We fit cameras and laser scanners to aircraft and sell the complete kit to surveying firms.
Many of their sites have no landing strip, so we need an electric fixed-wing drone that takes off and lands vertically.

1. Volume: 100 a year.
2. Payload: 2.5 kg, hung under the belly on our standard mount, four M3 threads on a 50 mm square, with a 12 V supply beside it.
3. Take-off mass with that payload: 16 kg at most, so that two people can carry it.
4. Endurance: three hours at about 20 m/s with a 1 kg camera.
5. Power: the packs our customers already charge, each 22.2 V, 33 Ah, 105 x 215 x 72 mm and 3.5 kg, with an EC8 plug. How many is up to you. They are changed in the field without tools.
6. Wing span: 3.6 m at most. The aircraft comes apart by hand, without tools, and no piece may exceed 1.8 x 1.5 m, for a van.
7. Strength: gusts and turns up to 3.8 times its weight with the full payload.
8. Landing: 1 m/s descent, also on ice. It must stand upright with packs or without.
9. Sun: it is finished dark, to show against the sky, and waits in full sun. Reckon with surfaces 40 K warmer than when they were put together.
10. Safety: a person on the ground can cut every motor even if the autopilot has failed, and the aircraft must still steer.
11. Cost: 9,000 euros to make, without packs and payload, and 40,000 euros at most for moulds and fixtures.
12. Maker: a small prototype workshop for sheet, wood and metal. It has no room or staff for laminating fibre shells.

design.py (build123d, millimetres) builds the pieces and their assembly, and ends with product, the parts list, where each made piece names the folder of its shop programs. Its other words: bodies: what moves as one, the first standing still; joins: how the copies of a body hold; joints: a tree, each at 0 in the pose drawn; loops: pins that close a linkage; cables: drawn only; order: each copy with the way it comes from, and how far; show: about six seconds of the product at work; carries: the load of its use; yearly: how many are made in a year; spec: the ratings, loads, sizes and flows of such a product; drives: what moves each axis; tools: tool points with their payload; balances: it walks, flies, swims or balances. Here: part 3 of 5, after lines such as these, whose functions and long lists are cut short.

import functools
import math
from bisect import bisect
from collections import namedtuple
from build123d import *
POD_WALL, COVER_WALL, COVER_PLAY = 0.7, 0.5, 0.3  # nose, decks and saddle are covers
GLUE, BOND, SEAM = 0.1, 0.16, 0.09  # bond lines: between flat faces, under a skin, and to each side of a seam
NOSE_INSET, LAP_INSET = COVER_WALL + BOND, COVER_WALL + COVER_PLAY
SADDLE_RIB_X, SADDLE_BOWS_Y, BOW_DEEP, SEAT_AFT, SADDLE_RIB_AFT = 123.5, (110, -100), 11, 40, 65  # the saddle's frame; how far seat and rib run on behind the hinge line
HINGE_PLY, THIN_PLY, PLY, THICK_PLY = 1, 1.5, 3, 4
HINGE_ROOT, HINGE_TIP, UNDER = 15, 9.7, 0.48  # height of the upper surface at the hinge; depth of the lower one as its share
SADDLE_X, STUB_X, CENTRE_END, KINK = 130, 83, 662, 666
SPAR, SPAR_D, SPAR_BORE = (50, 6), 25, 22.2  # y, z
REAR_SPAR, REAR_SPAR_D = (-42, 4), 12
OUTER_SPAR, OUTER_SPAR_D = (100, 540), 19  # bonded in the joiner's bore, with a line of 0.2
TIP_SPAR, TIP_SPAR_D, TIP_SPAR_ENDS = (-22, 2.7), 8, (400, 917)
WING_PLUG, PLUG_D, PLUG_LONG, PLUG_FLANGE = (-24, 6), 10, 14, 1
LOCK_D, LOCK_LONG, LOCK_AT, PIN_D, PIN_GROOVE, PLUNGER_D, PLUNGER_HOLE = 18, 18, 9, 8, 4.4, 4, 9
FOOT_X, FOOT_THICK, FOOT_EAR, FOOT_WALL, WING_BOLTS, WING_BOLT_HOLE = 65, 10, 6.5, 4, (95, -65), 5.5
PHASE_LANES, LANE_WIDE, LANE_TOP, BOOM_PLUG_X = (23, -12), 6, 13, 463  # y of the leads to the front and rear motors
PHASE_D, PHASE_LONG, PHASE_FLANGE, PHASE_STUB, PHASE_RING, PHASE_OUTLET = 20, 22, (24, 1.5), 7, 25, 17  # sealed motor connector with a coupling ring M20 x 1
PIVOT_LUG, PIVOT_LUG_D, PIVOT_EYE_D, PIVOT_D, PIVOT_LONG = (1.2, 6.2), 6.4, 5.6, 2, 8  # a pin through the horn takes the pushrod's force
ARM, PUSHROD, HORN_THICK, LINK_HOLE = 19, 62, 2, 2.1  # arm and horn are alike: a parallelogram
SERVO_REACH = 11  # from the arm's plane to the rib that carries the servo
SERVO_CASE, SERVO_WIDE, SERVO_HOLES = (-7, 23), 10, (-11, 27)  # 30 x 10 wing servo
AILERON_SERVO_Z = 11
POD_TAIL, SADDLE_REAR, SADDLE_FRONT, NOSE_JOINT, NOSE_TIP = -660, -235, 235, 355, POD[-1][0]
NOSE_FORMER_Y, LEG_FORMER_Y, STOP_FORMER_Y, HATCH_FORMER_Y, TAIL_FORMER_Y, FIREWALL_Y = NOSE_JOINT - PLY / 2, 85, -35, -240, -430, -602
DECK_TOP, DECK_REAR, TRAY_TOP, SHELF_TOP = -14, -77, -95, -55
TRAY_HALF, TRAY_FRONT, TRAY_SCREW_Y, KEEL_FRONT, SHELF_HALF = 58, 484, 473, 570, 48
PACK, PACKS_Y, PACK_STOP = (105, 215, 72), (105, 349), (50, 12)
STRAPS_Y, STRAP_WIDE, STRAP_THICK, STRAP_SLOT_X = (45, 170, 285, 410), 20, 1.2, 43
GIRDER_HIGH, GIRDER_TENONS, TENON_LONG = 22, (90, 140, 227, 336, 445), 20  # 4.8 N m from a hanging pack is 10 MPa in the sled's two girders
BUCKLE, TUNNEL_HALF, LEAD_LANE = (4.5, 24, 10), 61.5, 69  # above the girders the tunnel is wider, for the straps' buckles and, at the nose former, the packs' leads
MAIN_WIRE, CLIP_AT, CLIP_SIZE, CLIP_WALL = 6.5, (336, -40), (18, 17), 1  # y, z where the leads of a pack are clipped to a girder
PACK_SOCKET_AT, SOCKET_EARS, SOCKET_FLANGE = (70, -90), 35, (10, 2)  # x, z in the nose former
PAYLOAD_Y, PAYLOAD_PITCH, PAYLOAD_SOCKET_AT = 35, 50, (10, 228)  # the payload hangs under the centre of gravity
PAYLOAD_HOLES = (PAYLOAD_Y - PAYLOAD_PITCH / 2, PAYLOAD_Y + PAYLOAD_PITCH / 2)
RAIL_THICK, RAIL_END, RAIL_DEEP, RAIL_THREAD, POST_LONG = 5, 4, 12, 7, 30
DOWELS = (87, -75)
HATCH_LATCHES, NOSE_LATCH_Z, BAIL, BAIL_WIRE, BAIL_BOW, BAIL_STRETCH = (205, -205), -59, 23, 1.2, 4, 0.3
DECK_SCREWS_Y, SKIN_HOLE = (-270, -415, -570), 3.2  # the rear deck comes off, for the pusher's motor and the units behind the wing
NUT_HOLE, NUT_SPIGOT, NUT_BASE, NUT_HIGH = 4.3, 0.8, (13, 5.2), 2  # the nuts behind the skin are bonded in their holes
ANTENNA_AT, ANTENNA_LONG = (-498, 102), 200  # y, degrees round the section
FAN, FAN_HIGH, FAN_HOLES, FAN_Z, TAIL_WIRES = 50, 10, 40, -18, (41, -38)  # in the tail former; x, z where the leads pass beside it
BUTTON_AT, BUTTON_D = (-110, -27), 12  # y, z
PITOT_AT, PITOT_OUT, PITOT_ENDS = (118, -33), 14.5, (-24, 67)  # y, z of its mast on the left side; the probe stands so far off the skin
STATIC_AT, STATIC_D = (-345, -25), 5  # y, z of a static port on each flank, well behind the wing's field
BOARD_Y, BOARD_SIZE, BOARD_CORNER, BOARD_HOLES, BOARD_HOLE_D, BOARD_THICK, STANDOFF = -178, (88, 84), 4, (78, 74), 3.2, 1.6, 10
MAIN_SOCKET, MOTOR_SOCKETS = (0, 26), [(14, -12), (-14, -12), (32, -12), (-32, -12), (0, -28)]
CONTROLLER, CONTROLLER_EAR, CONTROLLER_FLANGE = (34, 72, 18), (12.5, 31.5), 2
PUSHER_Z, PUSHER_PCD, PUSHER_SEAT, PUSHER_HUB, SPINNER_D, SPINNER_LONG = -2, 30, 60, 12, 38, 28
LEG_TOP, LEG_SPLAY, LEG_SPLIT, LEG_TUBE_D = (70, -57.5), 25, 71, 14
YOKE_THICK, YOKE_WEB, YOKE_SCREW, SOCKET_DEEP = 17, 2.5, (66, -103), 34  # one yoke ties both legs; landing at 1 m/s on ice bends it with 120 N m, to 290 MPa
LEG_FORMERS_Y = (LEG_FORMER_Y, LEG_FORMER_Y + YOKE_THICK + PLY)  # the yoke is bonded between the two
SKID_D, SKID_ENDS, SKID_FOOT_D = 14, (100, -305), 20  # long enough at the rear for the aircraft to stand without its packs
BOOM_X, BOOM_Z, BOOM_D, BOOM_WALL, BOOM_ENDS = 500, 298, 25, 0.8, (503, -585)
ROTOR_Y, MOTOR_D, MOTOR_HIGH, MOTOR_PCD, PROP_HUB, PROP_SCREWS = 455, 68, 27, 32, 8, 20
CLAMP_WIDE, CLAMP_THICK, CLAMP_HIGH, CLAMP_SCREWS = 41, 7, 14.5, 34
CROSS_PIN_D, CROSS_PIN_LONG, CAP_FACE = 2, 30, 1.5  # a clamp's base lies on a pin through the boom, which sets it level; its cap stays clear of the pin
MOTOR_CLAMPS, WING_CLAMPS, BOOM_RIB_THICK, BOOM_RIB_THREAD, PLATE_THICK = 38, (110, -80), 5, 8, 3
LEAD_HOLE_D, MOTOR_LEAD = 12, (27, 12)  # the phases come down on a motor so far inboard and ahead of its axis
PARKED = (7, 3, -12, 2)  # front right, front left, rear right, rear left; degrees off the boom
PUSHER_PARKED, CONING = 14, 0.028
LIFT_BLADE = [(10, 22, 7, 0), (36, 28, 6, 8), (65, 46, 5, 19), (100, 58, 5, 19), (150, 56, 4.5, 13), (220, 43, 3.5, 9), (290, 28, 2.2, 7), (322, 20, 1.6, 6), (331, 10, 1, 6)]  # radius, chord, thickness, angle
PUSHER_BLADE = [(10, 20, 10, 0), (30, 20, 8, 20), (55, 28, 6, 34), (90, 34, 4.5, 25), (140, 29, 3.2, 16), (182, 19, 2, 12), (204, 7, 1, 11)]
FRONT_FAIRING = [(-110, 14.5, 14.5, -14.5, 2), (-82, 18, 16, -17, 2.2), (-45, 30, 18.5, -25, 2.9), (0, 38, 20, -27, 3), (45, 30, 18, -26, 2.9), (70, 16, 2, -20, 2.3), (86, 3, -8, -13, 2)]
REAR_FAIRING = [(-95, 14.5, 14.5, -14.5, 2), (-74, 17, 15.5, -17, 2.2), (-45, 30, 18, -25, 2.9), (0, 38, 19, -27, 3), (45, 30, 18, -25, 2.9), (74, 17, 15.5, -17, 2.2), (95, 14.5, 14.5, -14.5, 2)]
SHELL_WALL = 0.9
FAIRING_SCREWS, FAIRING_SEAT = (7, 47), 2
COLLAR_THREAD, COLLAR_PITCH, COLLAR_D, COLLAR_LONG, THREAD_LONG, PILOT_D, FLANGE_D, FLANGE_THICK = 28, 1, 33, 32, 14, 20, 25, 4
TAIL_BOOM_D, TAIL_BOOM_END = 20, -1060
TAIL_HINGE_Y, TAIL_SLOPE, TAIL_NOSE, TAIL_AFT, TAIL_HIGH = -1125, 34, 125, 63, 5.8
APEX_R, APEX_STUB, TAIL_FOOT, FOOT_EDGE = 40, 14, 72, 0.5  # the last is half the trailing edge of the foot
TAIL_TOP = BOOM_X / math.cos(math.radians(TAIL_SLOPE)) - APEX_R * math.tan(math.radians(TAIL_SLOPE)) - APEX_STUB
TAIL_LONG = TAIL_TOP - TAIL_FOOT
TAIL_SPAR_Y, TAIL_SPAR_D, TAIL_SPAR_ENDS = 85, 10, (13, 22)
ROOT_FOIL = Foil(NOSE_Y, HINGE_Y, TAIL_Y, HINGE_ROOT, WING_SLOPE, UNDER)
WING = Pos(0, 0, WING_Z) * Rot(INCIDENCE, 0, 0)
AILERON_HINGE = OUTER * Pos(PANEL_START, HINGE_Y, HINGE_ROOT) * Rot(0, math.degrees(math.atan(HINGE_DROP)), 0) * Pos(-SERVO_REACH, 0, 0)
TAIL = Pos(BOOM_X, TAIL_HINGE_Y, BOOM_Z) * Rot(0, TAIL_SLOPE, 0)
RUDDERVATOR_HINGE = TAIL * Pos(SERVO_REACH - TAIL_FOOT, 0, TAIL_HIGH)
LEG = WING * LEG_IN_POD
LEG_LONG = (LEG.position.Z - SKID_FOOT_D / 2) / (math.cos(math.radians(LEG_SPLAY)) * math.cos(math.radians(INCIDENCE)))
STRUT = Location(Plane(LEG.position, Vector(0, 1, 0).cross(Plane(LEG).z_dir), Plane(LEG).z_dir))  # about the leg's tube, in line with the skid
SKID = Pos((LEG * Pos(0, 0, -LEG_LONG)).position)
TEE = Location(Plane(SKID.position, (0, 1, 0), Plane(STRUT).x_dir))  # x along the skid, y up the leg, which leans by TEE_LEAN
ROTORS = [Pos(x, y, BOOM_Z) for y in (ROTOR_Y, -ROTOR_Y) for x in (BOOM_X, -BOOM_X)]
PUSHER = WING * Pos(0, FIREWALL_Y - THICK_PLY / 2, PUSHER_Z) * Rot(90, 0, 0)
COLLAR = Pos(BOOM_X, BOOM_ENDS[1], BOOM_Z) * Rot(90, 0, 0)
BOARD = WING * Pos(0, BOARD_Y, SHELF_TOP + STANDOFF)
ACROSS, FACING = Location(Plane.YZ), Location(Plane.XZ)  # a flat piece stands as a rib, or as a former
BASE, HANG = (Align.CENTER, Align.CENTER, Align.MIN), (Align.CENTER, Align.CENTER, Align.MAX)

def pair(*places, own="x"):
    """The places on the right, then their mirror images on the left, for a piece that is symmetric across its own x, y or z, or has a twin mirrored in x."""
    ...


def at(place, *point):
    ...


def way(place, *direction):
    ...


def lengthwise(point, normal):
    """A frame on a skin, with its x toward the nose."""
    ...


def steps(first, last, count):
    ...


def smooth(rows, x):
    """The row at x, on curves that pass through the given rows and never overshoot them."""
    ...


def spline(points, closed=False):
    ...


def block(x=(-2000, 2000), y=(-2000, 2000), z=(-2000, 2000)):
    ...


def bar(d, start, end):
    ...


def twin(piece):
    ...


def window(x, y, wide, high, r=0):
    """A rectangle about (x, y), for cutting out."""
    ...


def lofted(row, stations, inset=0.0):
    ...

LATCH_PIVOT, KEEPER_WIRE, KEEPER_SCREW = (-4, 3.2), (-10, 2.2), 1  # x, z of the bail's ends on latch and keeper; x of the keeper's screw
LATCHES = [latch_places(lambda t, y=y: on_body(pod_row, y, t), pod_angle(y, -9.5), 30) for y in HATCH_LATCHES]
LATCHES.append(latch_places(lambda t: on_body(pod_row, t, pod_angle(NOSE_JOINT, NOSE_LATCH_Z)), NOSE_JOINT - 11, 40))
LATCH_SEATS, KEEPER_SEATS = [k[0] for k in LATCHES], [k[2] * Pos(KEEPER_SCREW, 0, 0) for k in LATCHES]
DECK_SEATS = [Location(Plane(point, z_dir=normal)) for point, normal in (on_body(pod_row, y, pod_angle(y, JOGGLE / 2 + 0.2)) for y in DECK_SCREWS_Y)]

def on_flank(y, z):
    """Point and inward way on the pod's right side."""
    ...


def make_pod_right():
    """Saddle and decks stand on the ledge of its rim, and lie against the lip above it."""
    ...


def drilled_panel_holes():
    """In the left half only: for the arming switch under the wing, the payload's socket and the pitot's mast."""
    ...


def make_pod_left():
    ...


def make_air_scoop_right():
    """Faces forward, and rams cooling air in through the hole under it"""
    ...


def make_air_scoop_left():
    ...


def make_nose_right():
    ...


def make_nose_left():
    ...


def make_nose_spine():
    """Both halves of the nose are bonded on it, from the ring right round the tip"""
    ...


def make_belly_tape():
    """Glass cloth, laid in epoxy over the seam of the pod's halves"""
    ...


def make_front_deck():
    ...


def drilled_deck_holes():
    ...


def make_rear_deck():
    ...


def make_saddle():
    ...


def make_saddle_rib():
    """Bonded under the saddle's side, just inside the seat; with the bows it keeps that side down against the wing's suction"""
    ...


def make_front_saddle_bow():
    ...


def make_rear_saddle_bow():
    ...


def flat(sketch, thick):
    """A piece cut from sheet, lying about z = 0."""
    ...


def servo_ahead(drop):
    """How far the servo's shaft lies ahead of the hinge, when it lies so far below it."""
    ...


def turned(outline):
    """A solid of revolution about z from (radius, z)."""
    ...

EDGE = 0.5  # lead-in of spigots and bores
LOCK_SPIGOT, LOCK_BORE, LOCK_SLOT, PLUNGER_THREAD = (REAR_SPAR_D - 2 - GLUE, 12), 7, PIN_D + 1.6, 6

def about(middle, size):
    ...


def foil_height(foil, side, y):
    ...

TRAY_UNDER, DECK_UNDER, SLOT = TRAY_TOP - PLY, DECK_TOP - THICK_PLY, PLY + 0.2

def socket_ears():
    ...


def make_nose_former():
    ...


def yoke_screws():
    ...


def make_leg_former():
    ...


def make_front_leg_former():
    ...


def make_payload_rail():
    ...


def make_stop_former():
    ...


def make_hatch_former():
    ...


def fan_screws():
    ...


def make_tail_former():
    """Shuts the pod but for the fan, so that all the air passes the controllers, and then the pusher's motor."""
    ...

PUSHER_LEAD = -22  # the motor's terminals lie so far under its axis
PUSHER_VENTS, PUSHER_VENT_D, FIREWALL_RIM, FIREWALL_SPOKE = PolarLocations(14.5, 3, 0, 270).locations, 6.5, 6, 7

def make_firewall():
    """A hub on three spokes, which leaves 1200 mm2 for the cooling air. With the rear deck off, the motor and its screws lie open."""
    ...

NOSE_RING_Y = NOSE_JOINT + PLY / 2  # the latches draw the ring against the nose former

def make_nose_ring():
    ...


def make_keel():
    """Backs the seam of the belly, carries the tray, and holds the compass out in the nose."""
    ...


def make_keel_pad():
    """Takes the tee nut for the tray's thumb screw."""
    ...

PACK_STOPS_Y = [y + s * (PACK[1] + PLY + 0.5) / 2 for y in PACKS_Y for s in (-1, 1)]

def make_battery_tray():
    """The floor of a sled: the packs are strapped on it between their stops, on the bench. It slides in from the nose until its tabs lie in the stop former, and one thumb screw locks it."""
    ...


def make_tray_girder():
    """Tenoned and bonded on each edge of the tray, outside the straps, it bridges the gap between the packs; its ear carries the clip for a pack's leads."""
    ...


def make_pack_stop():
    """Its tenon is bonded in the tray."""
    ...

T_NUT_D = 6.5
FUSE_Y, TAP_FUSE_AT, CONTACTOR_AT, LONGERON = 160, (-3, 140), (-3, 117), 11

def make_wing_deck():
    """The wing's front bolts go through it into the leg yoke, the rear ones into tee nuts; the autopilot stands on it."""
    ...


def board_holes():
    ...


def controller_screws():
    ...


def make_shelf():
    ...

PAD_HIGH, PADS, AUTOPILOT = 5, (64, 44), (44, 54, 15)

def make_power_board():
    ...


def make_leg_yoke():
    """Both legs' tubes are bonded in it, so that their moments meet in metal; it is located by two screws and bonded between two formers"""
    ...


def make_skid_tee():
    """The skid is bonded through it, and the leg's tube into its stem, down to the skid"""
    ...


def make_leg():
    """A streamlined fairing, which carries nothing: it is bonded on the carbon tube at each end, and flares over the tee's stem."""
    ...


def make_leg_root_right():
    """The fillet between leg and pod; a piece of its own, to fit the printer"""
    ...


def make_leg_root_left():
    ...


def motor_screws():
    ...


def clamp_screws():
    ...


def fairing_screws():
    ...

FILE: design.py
def motor_plate_blank():
    half, end, x, y = CLAMP_WIDE / 2 + 1, MOTOR_CLAMPS + CLAMP_THICK / 2 + 1, FAIRING_SCREWS[0] + 3, FAIRING_SCREWS[1] + 4.5
    with BuildSketch() as sketch:
        side = [(x, -y), (half, -end), (half, 10 - end), (17, -18), (17, 18), (half, end - 10), (half, end), (x, y)]
        Polygon(*side, *((-p, -q) for p, q in side), align=None)
        fillet(sketch.vertices(), 4)
        Circle(8, mode=Mode.SUBTRACT)
        add([window(0, s * 29, 23, 22, 6) for s in (1, -1)], mode=Mode.SUBTRACT)
        with Locations(clamp_screws()):
            Circle(1.7, mode=Mode.SUBTRACT)
    return flat(sketch.sketch, PLATE_THICK)


def make_motor_plate():
    with BuildPart() as part:
        add(motor_plate_blank())
        with Locations(Plane.XY.offset(PLATE_THICK / 2)):
            with Locations(motor_screws()):
                CounterSinkHole(1.7, 3.4, counter_sink_angle=90)  # 4 x M3 on a 32 circle
            with Locations(fairing_screws()):
                Hole(1.5)  # M3
    return part.part


def fairing_half(rows, tube_end):
    row = lambda y: smooth(rows, y)
    stations, screws = steps(rows[0][0], rows[-1][0], 25), fairing_screws()[:2]
    with BuildPart() as part:
        add(lofted(row, stations) & block(x=(GLUE / 2, 100)))
        bosses = [bar(9, (x, y, -CLAMP_HIGH - PLATE_THICK), (x, y, -40)) for x, y in screws]  # two screws hold each half under the motor's plate
        room = lofted(row, [y for y in stations[1:-1] if row(y)[0] > 8], SHELL_WALL) & block(y=(stations[2] + 1, stations[-3] - 1))
        add(room.cut(*bosses), mode=Mode.SUBTRACT)
        add([bar(3.5, (x, y, -CLAMP_HIGH), (x, y, -40)) for x, y in screws], mode=Mode.SUBTRACT)
        add([bar(6.2, (x, y, -CLAMP_HIGH - PLATE_THICK - FAIRING_SEAT), (x, y, -40)) for x, y in screws], mode=Mode.SUBTRACT)
        add(bar(BOOM_D + 0.3, (0, stations[0] - 1, 0), (0, tube_end, 0)), mode=Mode.SUBTRACT)
        add(bar(MOTOR_D + 4, (0, 0, -CLAMP_HIGH), (0, 0, -50)), mode=Mode.SUBTRACT)
        add(block((MOTOR_D / 2 - 2, 100), (-16, 16), (-50, -CLAMP_HIGH)), mode=Mode.SUBTRACT)  # no knife edge beside the motor
    return part.part


def make_front_fairing_right():
    return fairing_half(FRONT_FAIRING, 0)


def make_front_fairing_left():
    return twin(make_front_fairing_right())


def make_rear_fairing_half():
    return fairing_half(REAR_FAIRING, 100)


BOOM_SPIGOT, TAIL_SPIGOT = (BOOM_D - 2 * BOOM_WALL - GLUE, 25), (TAIL_BOOM_D - 2 - GLUE, 30)
PLUG_FACE, PLUG_SEAT, PLUG_BORE, SPIGOT_BORE, TAIL_BORE = 1, 2, PLUG_D + 0.2, 21, 15
PILOT_START, PILOT_FIT, THREAD_LEAD = PLUG_FACE + 2, 0.06, 0.8
FLANGE_END = THREAD_LONG + FLANGE_THICK


def make_boom_socket():
    """Bonded into the end of the boom, at z = 0; its thread takes the collar."""
    s, long, r, p = BOOM_SPIGOT[0] / 2, BOOM_SPIGOT[1], COLLAR_THREAD / 2, PILOT_D / 2
    return turned([(SPIGOT_BORE / 2, -long), (s - EDGE, -long), (s, EDGE - long), (s, 0), (r, 0), (r, THREAD_LONG - THREAD_LEAD), (r - THREAD_LEAD, THREAD_LONG), (p + EDGE, THREAD_LONG),
                   (p, THREAD_LONG - EDGE), (p, PLUG_FACE), (PLUG_BORE / 2, PLUG_FACE), (PLUG_BORE / 2, -PLUG_SEAT), (SPIGOT_BORE / 2, -PLUG_SEAT)])


def make_tail_spigot():
    """Bonded into the tail boom; the collar draws its flange against the socket. The servo's plug, put in by hand beforehand, lies free in its bore."""
    s, end, p, f = TAIL_SPIGOT[0] / 2, FLANGE_END + TAIL_SPIGOT[1], (PILOT_D - PILOT_FIT) / 2, FLANGE_D / 2
    return turned([(TAIL_BORE / 2, PILOT_START), (p - EDGE, PILOT_START), (p, PILOT_START + EDGE), (p, THREAD_LONG), (f, THREAD_LONG), (f, FLANGE_END - EDGE), (f - EDGE, FLANGE_END), (s, FLANGE_END), (s, end - EDGE), (s - EDGE, end), (TAIL_BORE / 2, end)])


COLLAR_START, COLLAR_EDGE, COLLAR_BORE, COLLAR_RELIEF, COLLAR_TAPER = 2, 1, TAIL_BOOM_D + 0.5, COLLAR_THREAD + 0.4, (22, 24)


def make_tail_collar():
    r, t, end = COLLAR_D / 2, COLLAR_THREAD / 2, COLLAR_START + COLLAR_LONG
    return turned([(t, COLLAR_START), (r - COLLAR_EDGE, COLLAR_START), (r, COLLAR_START + COLLAR_EDGE), (r, COLLAR_TAPER[0]), (COLLAR_TAPER[1] / 2, end), (COLLAR_BORE / 2, end), (COLLAR_BORE / 2, FLANGE_END),
                   (COLLAR_RELIEF / 2, FLANGE_END), (COLLAR_RELIEF / 2, THREAD_LONG), (t, THREAD_LONG)])


SPINNER_THREAD, SPINNER_BORE, SPINNER_CYLINDER, SPINNER_R, SPINNER_TIP, TOMMY_AT, TOMMY_D = 14, 17, 6, 24, 4, 23, 3
SPINNER_POCKETS, SPINNER_POCKET = PolarLocations(11.5, 6).locations, (9.5, 14)  # drilled from the back, to lighten it


def make_spinner():
    """A domed nut M8, tightened with a bar through its tip."""
    r, deep = SPINNER_POCKET[0] / 2, SPINNER_POCKET[1]
    pocket = turned([(0, 0), (r, 0), (r, deep - 0.6 * r), (0, deep)])
    with BuildPart() as part:
        with BuildSketch(Plane.XZ):
            with BuildLine():
                Polyline((SPINNER_TIP / 2, SPINNER_LONG), (0, SPINNER_LONG), (0, SPINNER_BORE), (3.4, SPINNER_BORE), (3.4, SPINNER_THREAD), (4, SPINNER_THREAD), (4, 0), (SPINNER_D / 2, 0), (SPINNER_D / 2, SPINNER_CYLINDER))
                RadiusArc((SPINNER_D / 2, SPINNER_CYLINDER), (SPINNER_TIP / 2, SPINNER_LONG), -SPINNER_R)
            make_face()
        revolve(axis=Axis.Z)
        add(bar(TOMMY_D, (-20, 0, TOMMY_AT), (20, 0, TOMMY_AT)), mode=Mode.SUBTRACT)
        with Locations(SPINNER_POCKETS):
            add(pocket, mode=Mode.SUBTRACT)
    return part.part


# ---------------------------------------------------------------- bought: tubes, drives and fittings
def tube(outer, inner, long):
    with BuildPart() as part:
        Cylinder(outer / 2, long, align=BASE)
        Cylinder(inner / 2, long, align=BASE, mode=Mode.SUBTRACT)
    return part.part


TAIL_BOOM_START = BOOM_ENDS[1] - FLANGE_END
LEG_TUBE_LONG, SKID_LONG = math.floor(LEG_LONG - SKID_D / 2 - 0.4), SKID_ENDS[0] - SKID_ENDS[1]


def make_main_spar():
    return tube(SPAR_D, SPAR_BORE, 2 * CENTRE_END)


def make_rear_spar():
    return tube(REAR_SPAR_D, REAR_SPAR_D - 2, 2 * (CENTRE_END - LOCK_LONG))


def make_outer_spar():
    return tube(OUTER_SPAR_D, OUTER_SPAR_D - 2, OUTER_SPAR[1] - OUTER_SPAR[0])


def make_tip_spar():
    return tube(TIP_SPAR_D, TIP_SPAR_D - 2, TIP_SPAR_ENDS[1] - TIP_SPAR_ENDS[0])


def make_tail_boom():
    return tube(TAIL_BOOM_D, TAIL_BOOM_D - 2, TAIL_BOOM_START - TAIL_BOOM_END)


def make_tail_spar():
    return tube(TAIL_SPAR_D, TAIL_SPAR_D - 2, round(TAIL_TOP + TAIL_SPAR_ENDS[1] - TAIL_SPAR_ENDS[0]) - 2)


def make_leg_tube():
    return tube(LEG_TUBE_D, LEG_TUBE_D - 4, LEG_TUBE_LONG)


def make_skid():
    return tube(SKID_D, SKID_D - 2, SKID_LONG)


def make_skid_foot():
    with BuildPart() as part:
        Cylinder(SKID_FOOT_D / 2, 22)
        fillet(part.edges().filter_by(GeomType.CIRCLE), 3)
        with Locations((0, 0, 6)):
            Cylinder(SKID_D / 2, 20, align=HANG, mode=Mode.SUBTRACT)
    return part.part


def make_lift_stator():
    """Base, bearing hub and wound teeth of the outrunner; z runs from its mounting face to the propeller."""
    with BuildPart() as part:
        Cylinder(MOTOR_D / 2, 3, align=BASE)
        with PolarLocations(25, 4, 0):
            Cylinder(6, 3, align=BASE, mode=Mode.SUBTRACT)  # cooling air
        Cylinder(20, 20, align=BASE)
        with BuildSketch(Plane.XY.offset(8)):
            with PolarLocations(24.5, 24):
                Rectangle(10.6, 4)
        extrude(amount=12)
        Cylinder(4.03, 20, align=BASE, mode=Mode.SUBTRACT)
        with Locations(motor_screws()):
            Cylinder(1.5, 7, align=BASE, mode=Mode.SUBTRACT)
    return part.part


def make_lift_rotor():
    """Magnet bell, shaft and propeller seat."""
    with BuildPart() as part:
        add(turned([(0, 1), (4, 1), (4, 20.2), (15, 20.2), (15, 21.5), (30.3, 21.5), (30.3, 5), (MOTOR_D / 2, 5), (MOTOR_D / 2, 22), (MOTOR_D / 2 - 2, 24), (15, 24), (15, MOTOR_HIGH), (2, MOTOR_HIGH),
                    (2, MOTOR_HIGH + 4), (0, MOTOR_HIGH + 4)]))
        with Locations((0, 0, 23)), PolarLocations(23, 6):
            Cylinder(6, 4, mode=Mode.SUBTRACT)
        with Locations([(0, s * PROP_SCREWS / 2, MOTOR_HIGH) for s in (1, -1)]):
            Cylinder(1.5, 6, align=HANG, mode=Mode.SUBTRACT)
    return part.part


def propeller(rows, hub, bore, coning=0.0, screws=()):
    """Two blades along x; turning anticlockwise about z, it pulls toward +z."""
    sections = []
    for r in [rows[0][0] + (rows[-1][0] - rows[0][0]) * (1 - math.cos(t)) / 2 for t in steps(0.12, math.pi - 0.12, 14)]:
        chord, thick, angle = smooth(rows, r)
        points = [(chord * (math.cos(a) / 2 - 0.1 * min(r / 100, 1)), thick / 2 * math.sin(a) * (1 + 0.45 * math.cos(a))) for a in steps(0, 2 * math.pi, 13)[:-1]]
        sections.append(Plane.YZ * Pos(0, coning * max(r - 40, 0), r) * Rot(0, 0, angle) * Face(Wire([spline(points, True)])))
    with BuildPart() as part:
        blade = loft(sections)
        add(blade.rotate(Axis.Z, 180))
        Cylinder(16.5, hub)
        Cylinder(bore / 2, hub, mode=Mode.SUBTRACT)
        if screws:
            with Locations(screws):
                Cylinder(1.6, hub, mode=Mode.SUBTRACT)
    return part.part


@functools.cache
def make_lift_propeller_ccw():
    return propeller(LIFT_BLADE, PROP_HUB, 4.1, CONING, [(0, s * PROP_SCREWS / 2) for s in (1, -1)])


def make_lift_propeller_cw():
    return twin(make_lift_propeller_ccw())


def make_pusher_propeller():
    """It turns anticlockwise as seen from behind, which keeps the spinner tight."""
    return twin(propeller(PUSHER_BLADE, PUSHER_HUB, 8.1))


def pusher_screws():
    return [(PUSHER_PCD / 2 * math.cos(a), PUSHER_PCD / 2 * math.sin(a)) for a in (math.radians(45 + 90 * k) for k in range(4))]


def make_pusher_stator():
    with BuildPart() as part:
        Cylinder(21, 8, align=BASE)
        with Locations(PUSHER_VENTS):
            Cylinder(PUSHER_VENT_D / 2, 8, align=BASE, mode=Mode.SUBTRACT)
        with Locations((0, PUSHER_LEAD + 1.5, 0)):
            Box(16, 9, 6, align=BASE)  # terminals
        Cylinder(11, 44, align=BASE)
        with BuildSketch(Plane.XY.offset(12)):
            with PolarLocations(13.5, 12):
                Rectangle(7, 4)
        extrude(amount=32)
        Cylinder(3.03, 44, align=BASE, mode=Mode.SUBTRACT)
        with Locations(pusher_screws()):
            Cylinder(2, 7.5, align=BASE, mode=Mode.SUBTRACT)
    return part.part


PUSHER_SHAFT = PUSHER_SEAT + PUSHER_HUB + 12


def make_pusher_rotor():
    with BuildPart() as part:
        add(turned([(0, 1), (3, 1), (3, 44.2), (9, 44.2), (9, 47), (17.5, 47), (17.5, 9), (21, 9), (21, 48), (17, 52), (12, 52), (12, PUSHER_SEAT), (4, PUSHER_SEAT), (4, PUSHER_SHAFT), (0, PUSHER_SHAFT)]))
        with Locations((0, 0, 49.5)), PolarLocations(14.7, 6):
            Cylinder(2.3, 6, mode=Mode.SUBTRACT)
    return part.part


def make_servo_case():
    """z runs out along its shaft; z = 0 is the plane of the arm."""
    with BuildPart() as part:
        add(block(SERVO_CASE, (-SERVO_WIDE / 2, SERVO_WIDE / 2), (-34, -4)))
        add(block((SERVO_HOLES[0] - 3, SERVO_HOLES[1] + 3), (-SERVO_WIDE / 2, SERVO_WIDE / 2), (-SERVO_REACH, 2 - SERVO_REACH)))
        with Locations([(x, 0, -SERVO_REACH) for x in SERVO_HOLES]):
            Cylinder(1.2, 2, align=BASE, mode=Mode.SUBTRACT)
        add(bar(5.06, (0, 0, -10), (0, 0, 0)), mode=Mode.SUBTRACT)
    return part.part

def make_servo_arm():
    with BuildPart() as part:
        with BuildSketch():
            Circle(3.5)
            Polygon((0, -3), (ARM, -2.2), (ARM, 2.2), (0, 3), align=None)
            with Locations((ARM, 0)):
                Circle(2.8)
                Circle(LINK_HOLE / 2, mode=Mode.SUBTRACT)
        extrude(amount=HORN_THICK / 2, both=True)
        add([bar(7, (0, 0, -3.9), (0, 0, 0)), bar(5, (0, 0, -9.9), (0, 0, 0))])
    return part.part


CLEVIS_THREAD, ROD_LONG = (9, 17), 40


def make_clevis():
    """Its pin lies along x; the rod goes in along y."""
    with BuildPart() as part:
        with BuildSketch(Plane.YZ):
            with Locations((3.5, 0)):
                SlotOverall(12, 5)
            Circle(1, mode=Mode.SUBTRACT)
        extrude(amount=3, both=True)
        add(bar(4, (0, 8, 0), (0, CLEVIS_THREAD[1], 0)))
        add(block((-HORN_THICK / 2 - 0.15, HORN_THICK / 2 + 0.15), (-5, 6.5), (-5, 5)), mode=Mode.SUBTRACT)
        add(bar(2, (0, CLEVIS_THREAD[0], 0), (0, 20, 0)), mode=Mode.SUBTRACT)
    return part.part


def make_latch():
    """Base and lever of a small toggle latch, shut; x points to the keeper."""
    with BuildPart() as part:
        Box(20, 12, 1, align=BASE)
        with BuildSketch(Plane.XZ):
            Polygon((9, 1), (9, 4), (6, 5.5), (-8, 5.5), (-19, 4.5), (-19, 3.3), (-9, 2.4), (-9, 1), align=None)
        extrude(amount=4.5, both=True)
        add(bar(BAIL_WIRE + 0.1, (LATCH_PIVOT[0], -6, LATCH_PIVOT[1]), (LATCH_PIVOT[0], 6, LATCH_PIVOT[1])), mode=Mode.SUBTRACT)
        with Locations((0, 0, 6)):
            CounterBoreHole(SKIN_HOLE / 2, 3.1, 5)
    return part.part


def make_latch_bail():
    """Spring wire; its two legs are bowed."""
    leg = [(0, 0.2, 0), (0, 7.2, 0), (BAIL / 2, 7.2, BAIL_BOW), (BAIL, 7.2, 0)]
    with BuildPart() as part:
        with BuildLine() as path:
            FilletPolyline(*leg, *((x, -y, z) for x, y, z in leg[::-1]), radius=1.5)
        with BuildSketch(Plane.XZ.offset(-0.2)):
            Circle(BAIL_WIRE / 2)
        sweep(path=path.line)
    return part.part


def make_keeper():
    x, z = KEEPER_WIRE[0] - BAIL_WIRE / 2, KEEPER_WIRE[1] + BAIL_WIRE / 2 + 0.4
    with BuildPart() as part:
        add(block((x - 2, KEEPER_SCREW + 3.5), (-4, 4), (0, 1)))
        with BuildSketch(Plane.XZ):
            Polygon((x - 2, 1), (x, 1), (x, z), (x + 1.2, z), (x + 1.2, z + 1), (x - 2, z + 1), align=None)
        extrude(amount=3.5, both=True)
        with Locations((KEEPER_SCREW, 0, 1)):
            Hole(SKIN_HOLE / 2)
    return part.part


def make_lock_plunger():
    """Drawn locked: its spring holds its tip on the floor of the groove until the knob is pulled. z runs out from the axis of the incidence pin."""
    r, t, seat, tip = PLUNGER_D / 2, PLUNGER_THREAD / 2, LOCK_D / 2, PIN_GROOVE / 2
    return turned([(0, tip), (r, tip), (r, PIN_D / 2 + GLUE), (t, PIN_D / 2 + GLUE), (t, seat), (4, seat), (4, 15), (2.5, 15), (2.5, 17), (5, 19), (5, 21), (4, 22), (0, 22)])


PLUG_HIGH, PLUG_GRIP = 8, 0.04


def round_socket(d, long):
    """Keyed and flanged; z = 0 is its mouth."""
    with BuildPart() as part:
        Cylinder(d / 2, long, align=BASE)
        Cylinder(d / 2 + 1, PLUG_FLANGE, align=BASE)
        add(bar(d - 4, (0, 0, 0), (0, 0, 7.5)) & block(x=(-d, d / 2 - 2.8)), mode=Mode.SUBTRACT)
    return part.part


def round_plug(d, long):
    with BuildPart() as part:
        Cylinder(d / 2, long, align=HANG)
        add(bar(d - 4 + PLUG_GRIP, (0, 0, 0), (0, 0, 7)) & block(x=(-d, d / 2 - 2.8)))
    return part.part


def make_signal_socket():
    return round_socket(PLUG_D, PLUG_LONG)


def make_signal_plug():
    return round_plug(PLUG_D, PLUG_LONG)


def phase_spigot(d, long):
    """The keyed insert, from the end of the socket's thread inward."""
    return bar(d, (0, 0, -PHASE_STUB), (0, 0, long - PHASE_STUB)) & block(x=(-d, d / 2 - 1))


def make_phase_socket():
    """Bonded in the wing, with its flange on the skin; z = 0 is the flange's face, and the thread stands out below it."""
    r, (flange, thick) = PHASE_D / 2, PHASE_FLANGE
    with BuildPart() as part:
        add(turned([(0, -PHASE_STUB), (r, -PHASE_STUB), (r, 0), (flange / 2, 0), (flange / 2, thick), (r, thick), (r, PHASE_LONG), (0, PHASE_LONG)]))
        add(phase_spigot(PHASE_D - 4, 12.5), mode=Mode.SUBTRACT)
    return part.part


def make_phase_plug():
    """Its shoulder seals on the end of the socket; the leads leave by a gland toward x."""
    r, shoulder, end = PHASE_D / 2 - 1.5, -PHASE_STUB - 2, -PHASE_OUTLET - 7
    with BuildPart() as part:
        add(turned([(0, end), (r - 2, end), (r, end + 2), (r, shoulder), (r + 1, shoulder), (r + 1, -PHASE_STUB), (0, -PHASE_STUB)]))
        add([phase_spigot(PHASE_D - 4.1, 12), bar(11, (0, 0, -PHASE_OUTLET), (PHASE_RING / 2, 0, -PHASE_OUTLET))])
    return part.part


def make_phase_ring():
    """Captive on the plug; screwed on by hand, it draws the plug's shoulder against the socket."""
    r, t, lip, shoulder = PHASE_RING / 2, PHASE_D / 2, PHASE_D / 2 - 1.5 + GLUE, -PHASE_STUB - 2
    with BuildPart() as part:
        add(turned([(t, -0.5), (r, -0.5), (r, shoulder - 1.5), (lip, shoulder - 1.5), (lip, shoulder), (t, shoulder)]))
        with PolarLocations(r + 1.2, 12):
            Cylinder(2, 12, align=HANG, mode=Mode.SUBTRACT)  # finger grip
    return part.part


def keyed(long, wide, high, start=0.0):
    """The outline of the power plugs: two corners are cut off, at the minus pole."""
    x, y, c = wide / 2, long / 2, wide / 3
    return Solid.extrude(Face(Wire.make_polygon([(p, q, start) for p, q in ((x, -y), (x, y - c), (x - c, y), (c - x, y), (-x, y - c), (-x, -y))])), (0, 0, high))


XT60, EC8 = (16, 8, 16), (27, 13, 24)


def power_socket(size):
    with BuildPart() as part:
        add(keyed(*size))
        add(keyed(size[0] - 2, size[1] - 2, 8, size[2] - 8), mode=Mode.SUBTRACT)
    return part.part


def power_plug(size):
    with BuildPart() as part:
        add(keyed(*size[:2], PLUG_HIGH, size[2]))
        add(keyed(size[0] - 2 + PLUG_GRIP, size[1] - 2 + PLUG_GRIP, 7, size[2] - 7))
    return part.part


def make_motor_socket():
    return power_socket(XT60)


def make_motor_plug():
    return power_plug(XT60)


def make_main_socket():
    return power_socket(EC8)


def make_main_plug():
    return power_plug(EC8)


def make_pack_socket():
    """Screwed to the nose former by its flange."""
    seat, thick = SOCKET_FLANGE
    with BuildPart() as part:
        add(power_socket(EC8))
        with BuildSketch(Plane.XY.offset(seat)):
            SlotOverall(SOCKET_EARS + 9, 9, rotation=90)
            with GridLocations(0, SOCKET_EARS, 1, 2):
                Circle(1.6, mode=Mode.SUBTRACT)
        extrude(amount=thick)
    return part.part


def make_pack_plug():
    return power_plug(EC8)


def case(wide, long, high, radius=2, fins=0, plain=0):
    """The housing of a bought unit, with cooling fins along y on top, which leave each end plain."""
    with BuildPart() as part:
        Box(wide, long, high, align=BASE)
        fillet(part.edges().filter_by(Axis.Z), radius)
        if fins:
            with Locations((0, 0, high)), GridLocations(wide / (fins + 1), 0, fins, 1):
                Box(wide / (fins + 1) / 2, long - 2 * plain, 3, align=HANG, mode=Mode.SUBTRACT)
    return part.part


REGULATOR, RADIO, CONTACTOR, COMPASS = (40, 52, 14), (30, 50, 12), (50, 30, 16), (22, 14, 6)
RECEIVER, AIRSPEED, GNSS, FUSE = (20, 30, 8), (18, 24, 10), (50, 14), (50, 22, 16)
TAP_FUSE, HOSE_TEE = (26, 11, 12), (6, 14, 6)
SERVO_SWITCH, SWITCH_Y = (40, 28, 18), -1  # it lies on the autopilot, between the plugs at both ends


def make_lift_controller():
    with BuildPart() as part:
        add(case(*CONTROLLER, 2, 7, 14))
        with Locations([(s * CONTROLLER_EAR[0], -s * CONTROLLER_EAR[1], CONTROLLER_FLANGE) for s in (1, -1)]):
            Box(9, 9, CONTROLLER[2], align=BASE, mode=Mode.SUBTRACT)
            Hole(1.7)
    return part.part


def make_pusher_controller():
    return make_lift_controller()


def make_contactor():
    return case(*CONTACTOR)


def make_compass():
    return case(*COMPASS)


def make_regulator():
    return case(*REGULATOR, 2, 7)


def make_radio():
    return case(*RADIO)


def make_main_fuse():
    return case(*FUSE, 4)


def make_avionics_fuse():
    return case(*TAP_FUSE)


def make_hose_tee():
    return case(*HOSE_TEE, 1)


def make_fan():
    """Frame, hub and blades in one"""
    with BuildPart() as part:
        add(case(FAN, FAN, FAN_HIGH, 4))
        Cylinder(FAN / 2 - 1, FAN_HIGH, align=BASE, mode=Mode.SUBTRACT)
        with GridLocations(FAN_HOLES, FAN_HOLES, 2, 2):
            Cylinder(2.15, FAN_HIGH, align=BASE, mode=Mode.SUBTRACT)
        with Locations((0, 0, 1)):
            Cylinder(11, FAN_HIGH - 1, align=BASE)
        with Locations((0, 0, FAN_HIGH)), PolarLocations(17.5, 4):
            Box(14, 2, 1.5, align=HANG)
        with Locations((0, 0, 4.5)), PolarLocations(16.3, 7):
            Box(13, 8, 0.8, rotation=(35, 0, 0))
    return part.part


def make_receiver():
    return case(*RECEIVER)


def make_airspeed_sensor():
    return case(*AIRSPEED)


def make_autopilot():
    return case(*AUTOPILOT, 5)


def make_servo_switch():
    """Gives the servos to the autopilot or straight to the receiver"""
    return case(*SERVO_SWITCH)


def make_damper():
    return case(12, 12, PAD_HIGH, 1)


def make_gnss():
    with BuildPart() as part:
        Cylinder(GNSS[0] / 2, GNSS[1], align=BASE)
        fillet(part.edges().sort_by(Axis.Z)[-1], 5)
    return part.part


def make_battery_pack():
    with BuildPart() as part:
        Box(*PACK, align=BASE)
        fillet(part.edges().filter_by(Axis.Y), 4)
    return part.part


def make_battery_strap():
    """Round the pack, under the tray's edges and up through its slots; the buckle and the doubled tail lie on the flank, above the girder. z = 0 is the top of the tray."""
    t, x, slot, buckle = STRAP_THICK, PACK[0] / 2, STRAP_SLOT_X + STRAP_THICK / 2, GIRDER_HIGH + 3
    with BuildPart() as part:
        with BuildSketch(Plane.XZ):
            Polygon((0, 0), (slot - t, 0), (slot - t, -PLY - t), (x + t, -PLY - t), (x + t, PACK[2] + 2 * t), (0, PACK[2] + 2 * t), (0, PACK[2] + t), (x, PACK[2] + t), (x, -PLY), (slot, -PLY), (slot, t), (0, t), align=None)
            mirror(about=Plane.YZ)
        extrude(amount=STRAP_WIDE / 2, both=True)
        add([block((x + t, x + t + BUCKLE[0]), about(0, BUCKLE[1]), (buckle, buckle + BUCKLE[2])), block((x + t, x + t + 2.5), about(0, STRAP_WIDE), (buckle + BUCKLE[2], PACK[2]))])
    return part.part


def make_lead_clip():
    """Open above, for two leads one over the other; x runs out from its adhesive base."""
    (wide, high), t, mouth = CLIP_SIZE, CLIP_WALL, CLIP_WALL + MAIN_WIRE + 0.4
    with BuildPart() as part:
        with BuildSketch(Plane.XZ):
            Polygon((0, -high / 2), (mouth + t, -high / 2), (mouth + t, high / 2), (mouth - 1.5, high / 2), (mouth, high / 2 - 2), (mouth, t - high / 2), (t, t - high / 2), (t, high / 2), (0, high / 2), align=None)
        extrude(amount=wide / 2, both=True)
    return part.part


def make_tray_screw():
    return turned([(0, -8), (2.5, -8), (2.5, 0), (5, 0), (5, 6), (10, 6), (10, 10), (0, 10)])


def make_payload_post():
    """Its stud goes into the rail, and its free end, clear of the belly, is tapped for the payload."""
    with BuildPart() as part:
        with BuildSketch():
            RegularPolygon(5.5 / 2, 6, major_radius=False)
        extrude(amount=POST_LONG)
        Cylinder(1.5, 6, align=HANG)
        with Locations((0, 0, POST_LONG)):
            Hole(1.5, 8)
    return part.part


def make_pitot():
    """A probe along x for total pressure only, which the wing's field doesn't change; its coned mouth reads true to 25 degrees. The mast's hollow stud takes the hose through the skin."""
    (rear, front), r = PITOT_ENDS, BUTTON_D / 2
    with BuildPart() as part:
        add(turned([(0, -10), (r, -10), (r, 0), (r + 1, 0), (r + 1, 1), (0, 1)]))
        with BuildSketch():
            Ellipse(r, 1.8)
        extrude(amount=PITOT_OUT)
        add(bar(4, (rear, 0, PITOT_OUT), (front, 0, PITOT_OUT)))
        add([Pos(front, 0, PITOT_OUT) * Rot(0, -90, 0) * turned([(0, 0), (1.8, 0), (1, 3), (1, front + 1), (0, front + 1)]), bar(1.6, (0, 0, -10), (0, 0, PITOT_OUT))], mode=Mode.SUBTRACT)
    return part.part


STATIC_LONG = 10


def make_static_port():
    r = STATIC_D / 2
    return turned([(0.5, -STATIC_LONG), (1.1, -STATIC_LONG), (1.1, -3), (r, -3), (r, 0), (2 * r, 0), (2 * r - 1, 0.5), (0.5, 0.5)])


def make_antenna():
    return turned([(0, -8), (3.175, -8), (3.175, 0), (5, 0), (5, 12), (6, 14), (6, 60), (4.5, 130), (2.5, ANTENNA_LONG - 2), (1.5, ANTENNA_LONG), (0, ANTENNA_LONG)])


def hexagon(flats, high, bore):
    with BuildPart() as part:
        with BuildSketch():
            RegularPolygon(flats / 2, 6, major_radius=False)
            Circle(bore / 2, mode=Mode.SUBTRACT)
        extrude(amount=high)
    return part.part


def make_antenna_nut():
    return hexagon(9, 2, 6.35)


def make_standoff():
    return hexagon(5.5, STANDOFF, 3)


BUTTON_LONG = 18


def make_arming_switch():
    r = BUTTON_D / 2
    return turned([(0, -BUTTON_LONG), (r - 1, -BUTTON_LONG), (r - 1, -10), (r, -10), (r, 0), (r + 1, 0), (r + 1, 1), (r - 1.5, 1.5), (r - 1.5, 3), (0, 3)])


def make_payload_socket():
    r = BUTTON_D / 2
    return turned([(0, -PLUG_LONG), (r - 1, -PLUG_LONG), (r - 1, -10), (r, -10), (r, 0), (r + 1, 0), (r + 1, 1), (r - 2, 1), (r - 2, -6), (0, -6)])


def make_switch_nut():
    return hexagon(14, 2, BUTTON_D)


def make_side_grommet():
    """Leads a cable through the flank of the boom."""
    r = LEAD_HOLE_D / 2 - GLUE
    return turned([(r - 0.7, -2.5), (r, -2.5), (r, 0), (r + 1.5, 0), (r + 1.5, 1.2), (r - 0.7, 1.2)])


def make_collar_ring():
    """An O-ring, squeezed 15% between flange and collar: its friction keeps the collar from shaking loose"""
    with BuildPart() as part:
        Torus(FLANGE_D / 2 + 1, 1)
    return part.part


WASHER = 0.8


def make_washer():
    return tube(9, 4.3, WASHER)


def make_t_nut():
    """Its prongs are left off"""
    return turned([(2.5, -1.2), (7.5, -1.2), (7.5, 0), (T_NUT_D / 2, 0), (T_NUT_D / 2, THICK_PLY - 0.2), (2.5, THICK_PLY - 0.2)])


def screw(d, long, head, key):
    """head: (radius, z) from the shank's top to the crown; key: the size of its hexagon socket."""
    top = head[-1][1]
    with BuildPart() as part:
        add(turned([(0, -long), (d * 0.38, -long), (d / 2, d * 0.12 - long), *head, (0, top)]))
        with BuildSketch(Plane.XY.offset(top)):
            RegularPolygon(key / 2, 6, major_radius=False)
        extrude(amount=-0.4 * d, mode=Mode.SUBTRACT)
    return part.part


def cap_screw(d, long):
    r, key = {2: (1.9, 1.5), 3: (2.75, 2.5), 4: (3.5, 3), 5: (4.25, 4)}[d]
    return screw(d, long, [(d / 2, 0), (r, 0), (r, 0.9 * d), (r - 0.1 * d, d)], key)


def make_saddle_screw():
    return cap_screw(3, 30)


def make_clamp_screw():
    return cap_screw(3, 16)


def make_propeller_screw():
    return cap_screw(3, 12)


def make_plate_screw():
    return cap_screw(3, 8)


def make_board_screw():
    return cap_screw(3, 6)


def make_yoke_screw():
    return cap_screw(4, 10)


def make_pusher_screw():
    return cap_screw(4, 10)


def make_wing_bolt():
    return cap_screw(5, 20)


def make_motor_screw():
    return screw(3, 8, [(1.5, -1.86), (3.36, 0)], 2)


def button_screw(long):
    return screw(3, long, [(1.5, 0), (2.85, 0), (2.85, 0.25), (2.3, 1), (1.3, 1.65)], 2)


def make_skin_screw():
    return button_screw(5)


def make_fan_screw():
    return button_screw(16)


def make_controller_screw():
    return button_screw(8)


def make_skin_nut():
    """Its base is long, so that the bond bears the screw's torque."""
    with BuildPart() as part:
        with BuildSketch():
            SlotOverall(*NUT_BASE)
        extrude(amount=0.6)
        Cylinder(2.5, NUT_HIGH, align=BASE)
        Cylinder((NUT_HOLE - GLUE) / 2, NUT_SPIGOT, align=HANG)
        Hole(1.5)  # M3
    return part.part


def make_controller_nut():
    return hexagon(5.5, 1.5, 3)


def make_servo_screw():
    return cap_screw(2, 8)


def make_servo_nut():
    return hexagon(4, 1.6, 2)


def make_rod_nut():
    return hexagon(4, 1.6, 2)


def make_pushrod():
    return turned([(0, -ROD_LONG), (1, -ROD_LONG), (1, 0), (0, 0)])


def parallel_pin(d, long):
    r, c = d / 2, d / 10
    return turned([(0, 0), (r - c, 0), (r, c), (r, long - c), (r - c, long), (0, long)])


def make_clevis_pin():
    return parallel_pin(2, 6)


def make_pivot_pin():
    return parallel_pin(PIVOT_D, PIVOT_LONG)


def make_cross_pin():
    return parallel_pin(CROSS_PIN_D, CROSS_PIN_LONG)


def make_nose_dowel():
    return turned([(0, 0), (1.7, 0), (2, 0.4), (2, 9.6), (1.7, 10), (0, 10)])


# ---------------------------------------------------------------- places
FLIP, ALONG_X, AFT = Rot(180, 0, 0), Rot(0, 90, 0), Rot(90, 0, 0)  # a piece's z down, to the right, to the rear
UP, DOWN = Rot(90, 0, 0), Rot(-90, 0, 0)  # a clamp half above or below the boom
TAIL_MIDDLE = TAIL * Pos(-TAIL_FOOT - TAIL_LONG / 2, 0, 0)
APEX = Pos(0, TAIL_HINGE_Y, at(TAIL, -TAIL_TOP - APEX_STUB, 0, -APEX_R).Z)
YOKE = WING * Pos(0, sum(LEG_FORMERS_Y) / 2, 0) * FACING
MOTORS = [r * Pos(0, 0, -CLAMP_HIGH - PLATE_THICK) * FLIP for r in ROTORS]
BELLS = [r * Pos(0, 0, -CLAMP_HIGH - PLATE_THICK) * Rot(0, 0, 90 + a) * FLIP for r, a in zip(ROTORS, PARKED)]
LIFT_PROPS = [b * Pos(0, 0, MOTOR_HIGH + PROP_HUB / 2) * FLIP for b in BELLS]
WING_CLAMP_PLACES = [Pos(x, y, BOOM_Z) for x in (BOOM_X, -BOOM_X) for y in WING_CLAMPS]
MOTOR_CLAMP_PLACES = [r * Pos(0, s * MOTOR_CLAMPS, 0) for r in ROTORS for s in (1, -1)]
ANTENNA = WING * Location(Plane(drilled_deck_holes()[0][0], z_dir=-drilled_deck_holes()[0][1]))
BUTTON, PAYLOAD_SOCKET, PITOT = (WING * lengthwise(point, -inward) for point, inward, _ in drilled_panel_holes())
AUTOPILOT_Z = DECK_TOP + PAD_HIGH + PLY
MAIN_PLUG = BOARD * Pos(*MAIN_SOCKET, BOARD_THICK) * Rot(0, 0, -90)
MOTOR_PLUGS = [BOARD * Pos(x, y, BOARD_THICK) * Rot(0, 0, 180 if x else 90) for x, y in MOTOR_SOCKETS]
SIGNAL_PLUGS = [*pair(WING * Pos(CENTRE_END + PLUG_FLANGE, *WING_PLUG) * Rot(0, -90, 0), own="y"), *pair(COLLAR * Pos(0, 0, PLUG_FACE + PLUG_FLANGE) * FLIP, own="y")]
PHASE_MOUTHS = [Vector(BOOM_PLUG_X, y, -foil_height(ROOT_FOIL, -1, y + PHASE_FLANGE[0] / 2) - PHASE_FLANGE[1] - GLUE / 2) for y in PHASE_LANES]
PHASE_PLUGS = pair(*(WING * Pos(mouth) for mouth in PHASE_MOUTHS), own="y")
BOOMS = [Pos(BOOM_X, 0, BOOM_Z), Pos(-BOOM_X, 0, BOOM_Z) * Rot(0, 180, 0)]
CONTROLLER_SCREWS = [WING * Pos(x, y, SHELF_TOP + CONTROLLER_FLANGE) for x, y in controller_screws()]
TRAY_NUT = WING * Pos(0, TRAY_SCREW_Y, TRAY_UNDER - THICK_PLY)
PANEL_NUT = Pos(0, 0, -POD_WALL - 2.37)  # it bears with its corners on the curved wall
OUTSIDE_SEATS = [(p * Pos(0, 0, 1), 1 + GLUE / 2 + wall) for seats, wall in ((LATCH_SEATS, POD_WALL), (KEEPER_SEATS, COVER_WALL + GLUE / 2)) for p in seats]  # a screw's head, and what it grips
OUTSIDE_SEATS += [(p, LAP_INSET + POD_WALL) for p in DECK_SEATS]
SKIN_SCREWS = pair(*(WING * p for p, _ in OUTSIDE_SEATS))
SKIN_NUTS = pair(*(WING * lengthwise(at(p, 0, 0, -grip - BOND), way(p, 0, 0, -1)) for p, grip in OUTSIDE_SEATS))
TAIL_CORES = pair(TAIL * Rot(0, 180, 0), own="z")
PACK_PLUGS = [WING * Pos(s * PACK_SOCKET_AT[0], NOSE_JOINT - SOCKET_FLANGE[0], PACK_SOCKET_AT[1]) * Rot(-90, 0, turn) for s, turn in ((1, 0), (-1, 180))]  # the link joins their lower poles: minus on the right, plus on the left
PACK_SCREWS = [WING * Pos(x, NOSE_JOINT + SOCKET_FLANGE[1], z) * Rot(-90, 0, 0) for x, z in socket_ears()]
FAN_PLACE = WING * Pos(0, TAIL_FORMER_Y - THIN_PLY / 2, FAN_Z) * AFT
FAN_SCREWS = [FAN_PLACE * Pos(x, z - FAN_Z, FAN_HIGH) for x, z in fan_screws()]
STATIC_PORTS = pair(WING * lengthwise(on_flank(*STATIC_AT)[0], -on_flank(*STATIC_AT)[1]) * Pos(0, 0, GLUE / 2))
HOSE_TEE_AT = Vector(-86, HATCH_FORMER_Y - PLY / 2, -14)
YOKE_WASHERS = [YOKE * Pos(x, z, YOKE_THICK / 2 + PLY) for x, z in yoke_screws()]
PUSHER_WASHERS = [PUSHER * Pos(x, y, -THICK_PLY) * FLIP for x, y in pusher_screws()]

# Linkages, in the order right aileron, left aileron, right ruddervator, left ruddervator
Link = namedtuple("Link", "hinge shaft side toward")
LINKS = [Link(AILERON_HINGE, Vector(0, servo_ahead(HINGE_ROOT - AILERON_SERVO_Z), AILERON_SERVO_Z - HINGE_ROOT), 1, 1), Link(RUDDERVATOR_HINGE, Vector(0, servo_ahead(TAIL_HIGH), -TAIL_HIGH), -1, -1)]


def linked(places, own="y"):
    return [p for k in LINKS for p in pair(*(k.hinge * q for q in places(k)), own=own)]


def servo_frame(k, x_dir):
    return Location(Plane(k.shaft, x_dir, (-k.toward, 0, 0)))


def rod_ends(k):
    """The frames of the two clevises, at the horn and at the servo's arm."""
    lift = Vector(0, 0, k.side * ARM)
    return [Location(Plane(p + lift, (s, 0, 0), Vector(1, 0, 0).cross(k.shaft))) for p, s in ((Vector(), 1), (k.shaft, -1))]


SERVOS = linked(lambda k: [servo_frame(k, (0, k.toward, 0))])
SERVO_ARMS = linked(lambda k: [servo_frame(k, (0, 0, k.side))])
SERVO_SCREWS = linked(lambda k: [servo_frame(k, (0, k.toward, 0)) * Pos(x, 0, 2 - SERVO_REACH) for x in SERVO_HOLES])
SERVO_NUTS = [p * Pos(0, 0, -2 - PLY) * FLIP for p in SERVO_SCREWS]
CLEVISES = linked(rod_ends, "x")
CLEVIS_PINS = linked(lambda k: [e * Pos(-3, 0, 0) * ALONG_X for e in rod_ends(k)])
ROD_NUTS = linked(lambda k: [e * Pos(0, CLEVIS_THREAD[1], 0) * Rot(-90, 0, 0) for e in rod_ends(k)])
PUSHRODS = linked(lambda k: [rod_ends(k)[0] * Pos(0, (PUSHROD - ROD_LONG) / 2, 0) * AFT])
PIVOT_PINS = linked(lambda k: [Pos(k.toward * HORN_THICK / 2, 0, 0) * Rot(0, -90 * k.toward, 0)])
LATCH_PLACES, BAIL_PLACES, KEEPER_PLACES = (pair(*(WING * p for p in places), own="y") for places in zip(*LATCHES))


def copies(piece, places):
    return [place * piece for place in places]


if __name__ == "__main__":
    assembly = Compound(children=[
        WING * make_pod_right(),  # Pod right-1
        WING * make_pod_left(),  # Pod left-1
        WING * make_nose_right(),  # Nose right-1
        WING * make_nose_left(),  # Nose left-1
        WING * make_front_deck(),  # Front deck-1
        WING * make_rear_deck(),  # Rear deck-1
        WING * make_saddle(),  # Saddle-1
        *copies(make_saddle_rib(), pair(WING * Pos(SADDLE_RIB_X, 0, 0) * ACROSS, own="z")),  # Saddle rib
        WING * Pos(0, SADDLE_BOWS_Y[0], 0) * FACING * make_front_saddle_bow(),  # Front saddle bow-1
        WING * Pos(0, SADDLE_BOWS_Y[1], 0) * FACING * make_rear_saddle_bow(),  # Rear saddle bow-1
        WING * make_air_scoop_right(),  # Air scoop right-1
        WING * make_air_scoop_left(),  # Air scoop left-1
        WING * ACROSS * make_nose_spine(),  # Nose spine-1
        WING * make_belly_tape(),  # Belly tape-1
        WING * Pos(0, NOSE_RING_Y, 0) * FACING * make_nose_ring(),  # Nose ring-1
        WING * Pos(0, NOSE_FORMER_Y, 0) * FACING * make_nose_former(),  # Nose former-1
        WING * Pos(0, LEG_FORMER_Y, 0) * FACING * make_leg_former(),  # Leg former-1
        WING * Pos(0, LEG_FORMERS_Y[1], 0) * FACING * make_front_leg_former(),  # Front leg former-1
        WING * Pos(0, STOP_FORMER_Y, 0) * FACING * make_stop_former(),  # Stop former-1
        WING * Pos(0, HATCH_FORMER_Y, 0) * FACING * make_hatch_former(),  # Hatch former-1
        WING * Pos(0, TAIL_FORMER_Y, 0) * FACING * make_tail_former(),  # Tail former-1
        WING * Pos(0, FIREWALL_Y, 0) * FACING * make_firewall(),  # Firewall-1
        WING * ACROSS * make_keel(),  # Keel-1
        WING * Pos(0, TRAY_SCREW_Y, TRAY_UNDER - THICK_PLY / 2) * make_keel_pad(),  # Keel pad-1
        WING * Pos(0, 0, TRAY_TOP - PLY / 2) * make_battery_tray(),  # Battery tray-1
        *copies(make_tray_girder(), pair(WING * Pos(TRAY_HALF - PLY / 2, 0, 0) * ACROSS, own="z")),  # Tray girder
        *copies(make_lead_clip(), pair(WING * Pos(TRAY_HALF, *CLIP_AT), own="y")),  # Lead clip
        *copies(make_pack_stop(), [WING * Pos(0, y, TRAY_TOP) * FACING for y in PACK_STOPS_Y]),  # Pack stop
        WING * Pos(0, TRAY_SCREW_Y, TRAY_TOP) * make_tray_screw(),  # Tray screw-1
        WING * Pos(0, 0, DECK_TOP - THICK_PLY / 2) * make_wing_deck(),  # Wing deck-1
        WING * Pos(0, 0, SHELF_TOP - PLY / 2) * make_shelf(),  # Shelf-1
        *copies(make_payload_rail(), pair(WING * Pos(PAYLOAD_PITCH / 2, 0, 0) * ACROSS, own="z")),  # Payload rail
        *copies(make_payload_post(), pair(*(WING * Pos(PAYLOAD_PITCH / 2, y, TRAY_UNDER - RAIL_DEEP) * FLIP for y in PAYLOAD_HOLES))),  # Payload post
        *copies(make_nose_dowel(), pair(WING * Pos(DOWELS[0], NOSE_RING_Y + PLY / 2, DOWELS[1]) * AFT)),  # Nose dowel
        *copies(make_latch(), LATCH_PLACES),  # Latch
        *copies(make_latch_bail(), BAIL_PLACES),  # Latch bail
        *copies(make_keeper(), KEEPER_PLACES),  # Keeper
        *copies(make_skin_screw(), SKIN_SCREWS),  # Skin screw
        *copies(make_skin_nut(), SKIN_NUTS),  # Skin nut
        *copies(make_t_nut(), pair(WING * Pos(FOOT_X, WING_BOLTS[1], DECK_UNDER)) + [TRAY_NUT]),  # Tee nut
        *copies(make_wing_bolt(), pair(*(WING * Pos(FOOT_X, y, DECK_TOP + FOOT_EAR) for y in WING_BOLTS))),  # Wing bolt
        YOKE * make_leg_yoke(),  # Leg yoke-1
        *copies(make_washer(), YOKE_WASHERS + PUSHER_WASHERS),  # Washer
        *copies(make_yoke_screw(), [p * Pos(0, 0, WASHER) for p in YOKE_WASHERS]),  # Yoke screw
        *copies(make_leg_tube(), pair(LEG * FLIP)),  # Leg tube
        STRUT * make_leg_root_right(),  # Leg root right-1
        pair(STRUT)[1] * make_leg_root_left(),  # Leg root left-1
        *copies(make_leg(), pair(STRUT)),  # Leg
        *copies(make_skid_tee(), pair(TEE, own="z")),  # Skid tee
        *copies(make_skid(), pair(SKID * Pos(0, SKID_ENDS[0], 0) * AFT)),  # Skid
        *copies(make_skid_foot(), pair(SKID * Pos(0, SKID_ENDS[0] - 6, 0) * Rot(-90, 0, 0), SKID * Pos(0, SKID_ENDS[1] + 6, 0) * AFT)),  # Skid foot
        *copies(make_battery_pack(), [WING * Pos(0, y, TRAY_TOP + STRAP_THICK) for y in PACKS_Y]),  # Battery pack
        *copies(make_battery_strap(), [WING * Pos(0, y, TRAY_TOP) for y in STRAPS_Y]),  # Battery strap
        *copies(make_pack_socket(), PACK_PLUGS),  # Pack socket
        *copies(make_pack_plug(), PACK_PLUGS),  # Pack plug
        *copies(make_controller_screw(), PACK_SCREWS),  # Pack screw
        *copies(make_controller_nut(), [p * Pos(0, 0, -SOCKET_FLANGE[1] - PLY) * FLIP for p in PACK_SCREWS]),  # Pack nut
        WING * Pos(0, FUSE_Y, DECK_TOP) * make_main_fuse(),  # Main fuse-1
        WING * Pos(*TAP_FUSE_AT, DECK_TOP) * make_avionics_fuse(),  # Avionics fuse-1
        WING * Pos(*CONTACTOR_AT, DECK_TOP) * make_contactor(),  # Contactor-1
        BOARD * make_power_board(),  # Power board-1
        *copies(make_standoff(), [BOARD * Pos(x, y, -STANDOFF) for x, y in board_holes()]),  # Standoff
        *copies(make_board_screw(), [BOARD * Pos(x, y, BOARD_THICK) for x, y in board_holes()]),  # Board screw
        *copies(make_board_screw(), [BOARD * Pos(x, y, -STANDOFF - PLY) * FLIP for x, y in board_holes()]),  # Board screw
        MAIN_PLUG * make_main_socket(),  # Main socket-1
        MAIN_PLUG * make_main_plug(),  # Main plug-1
        *copies(make_motor_socket(), MOTOR_PLUGS),  # Motor socket
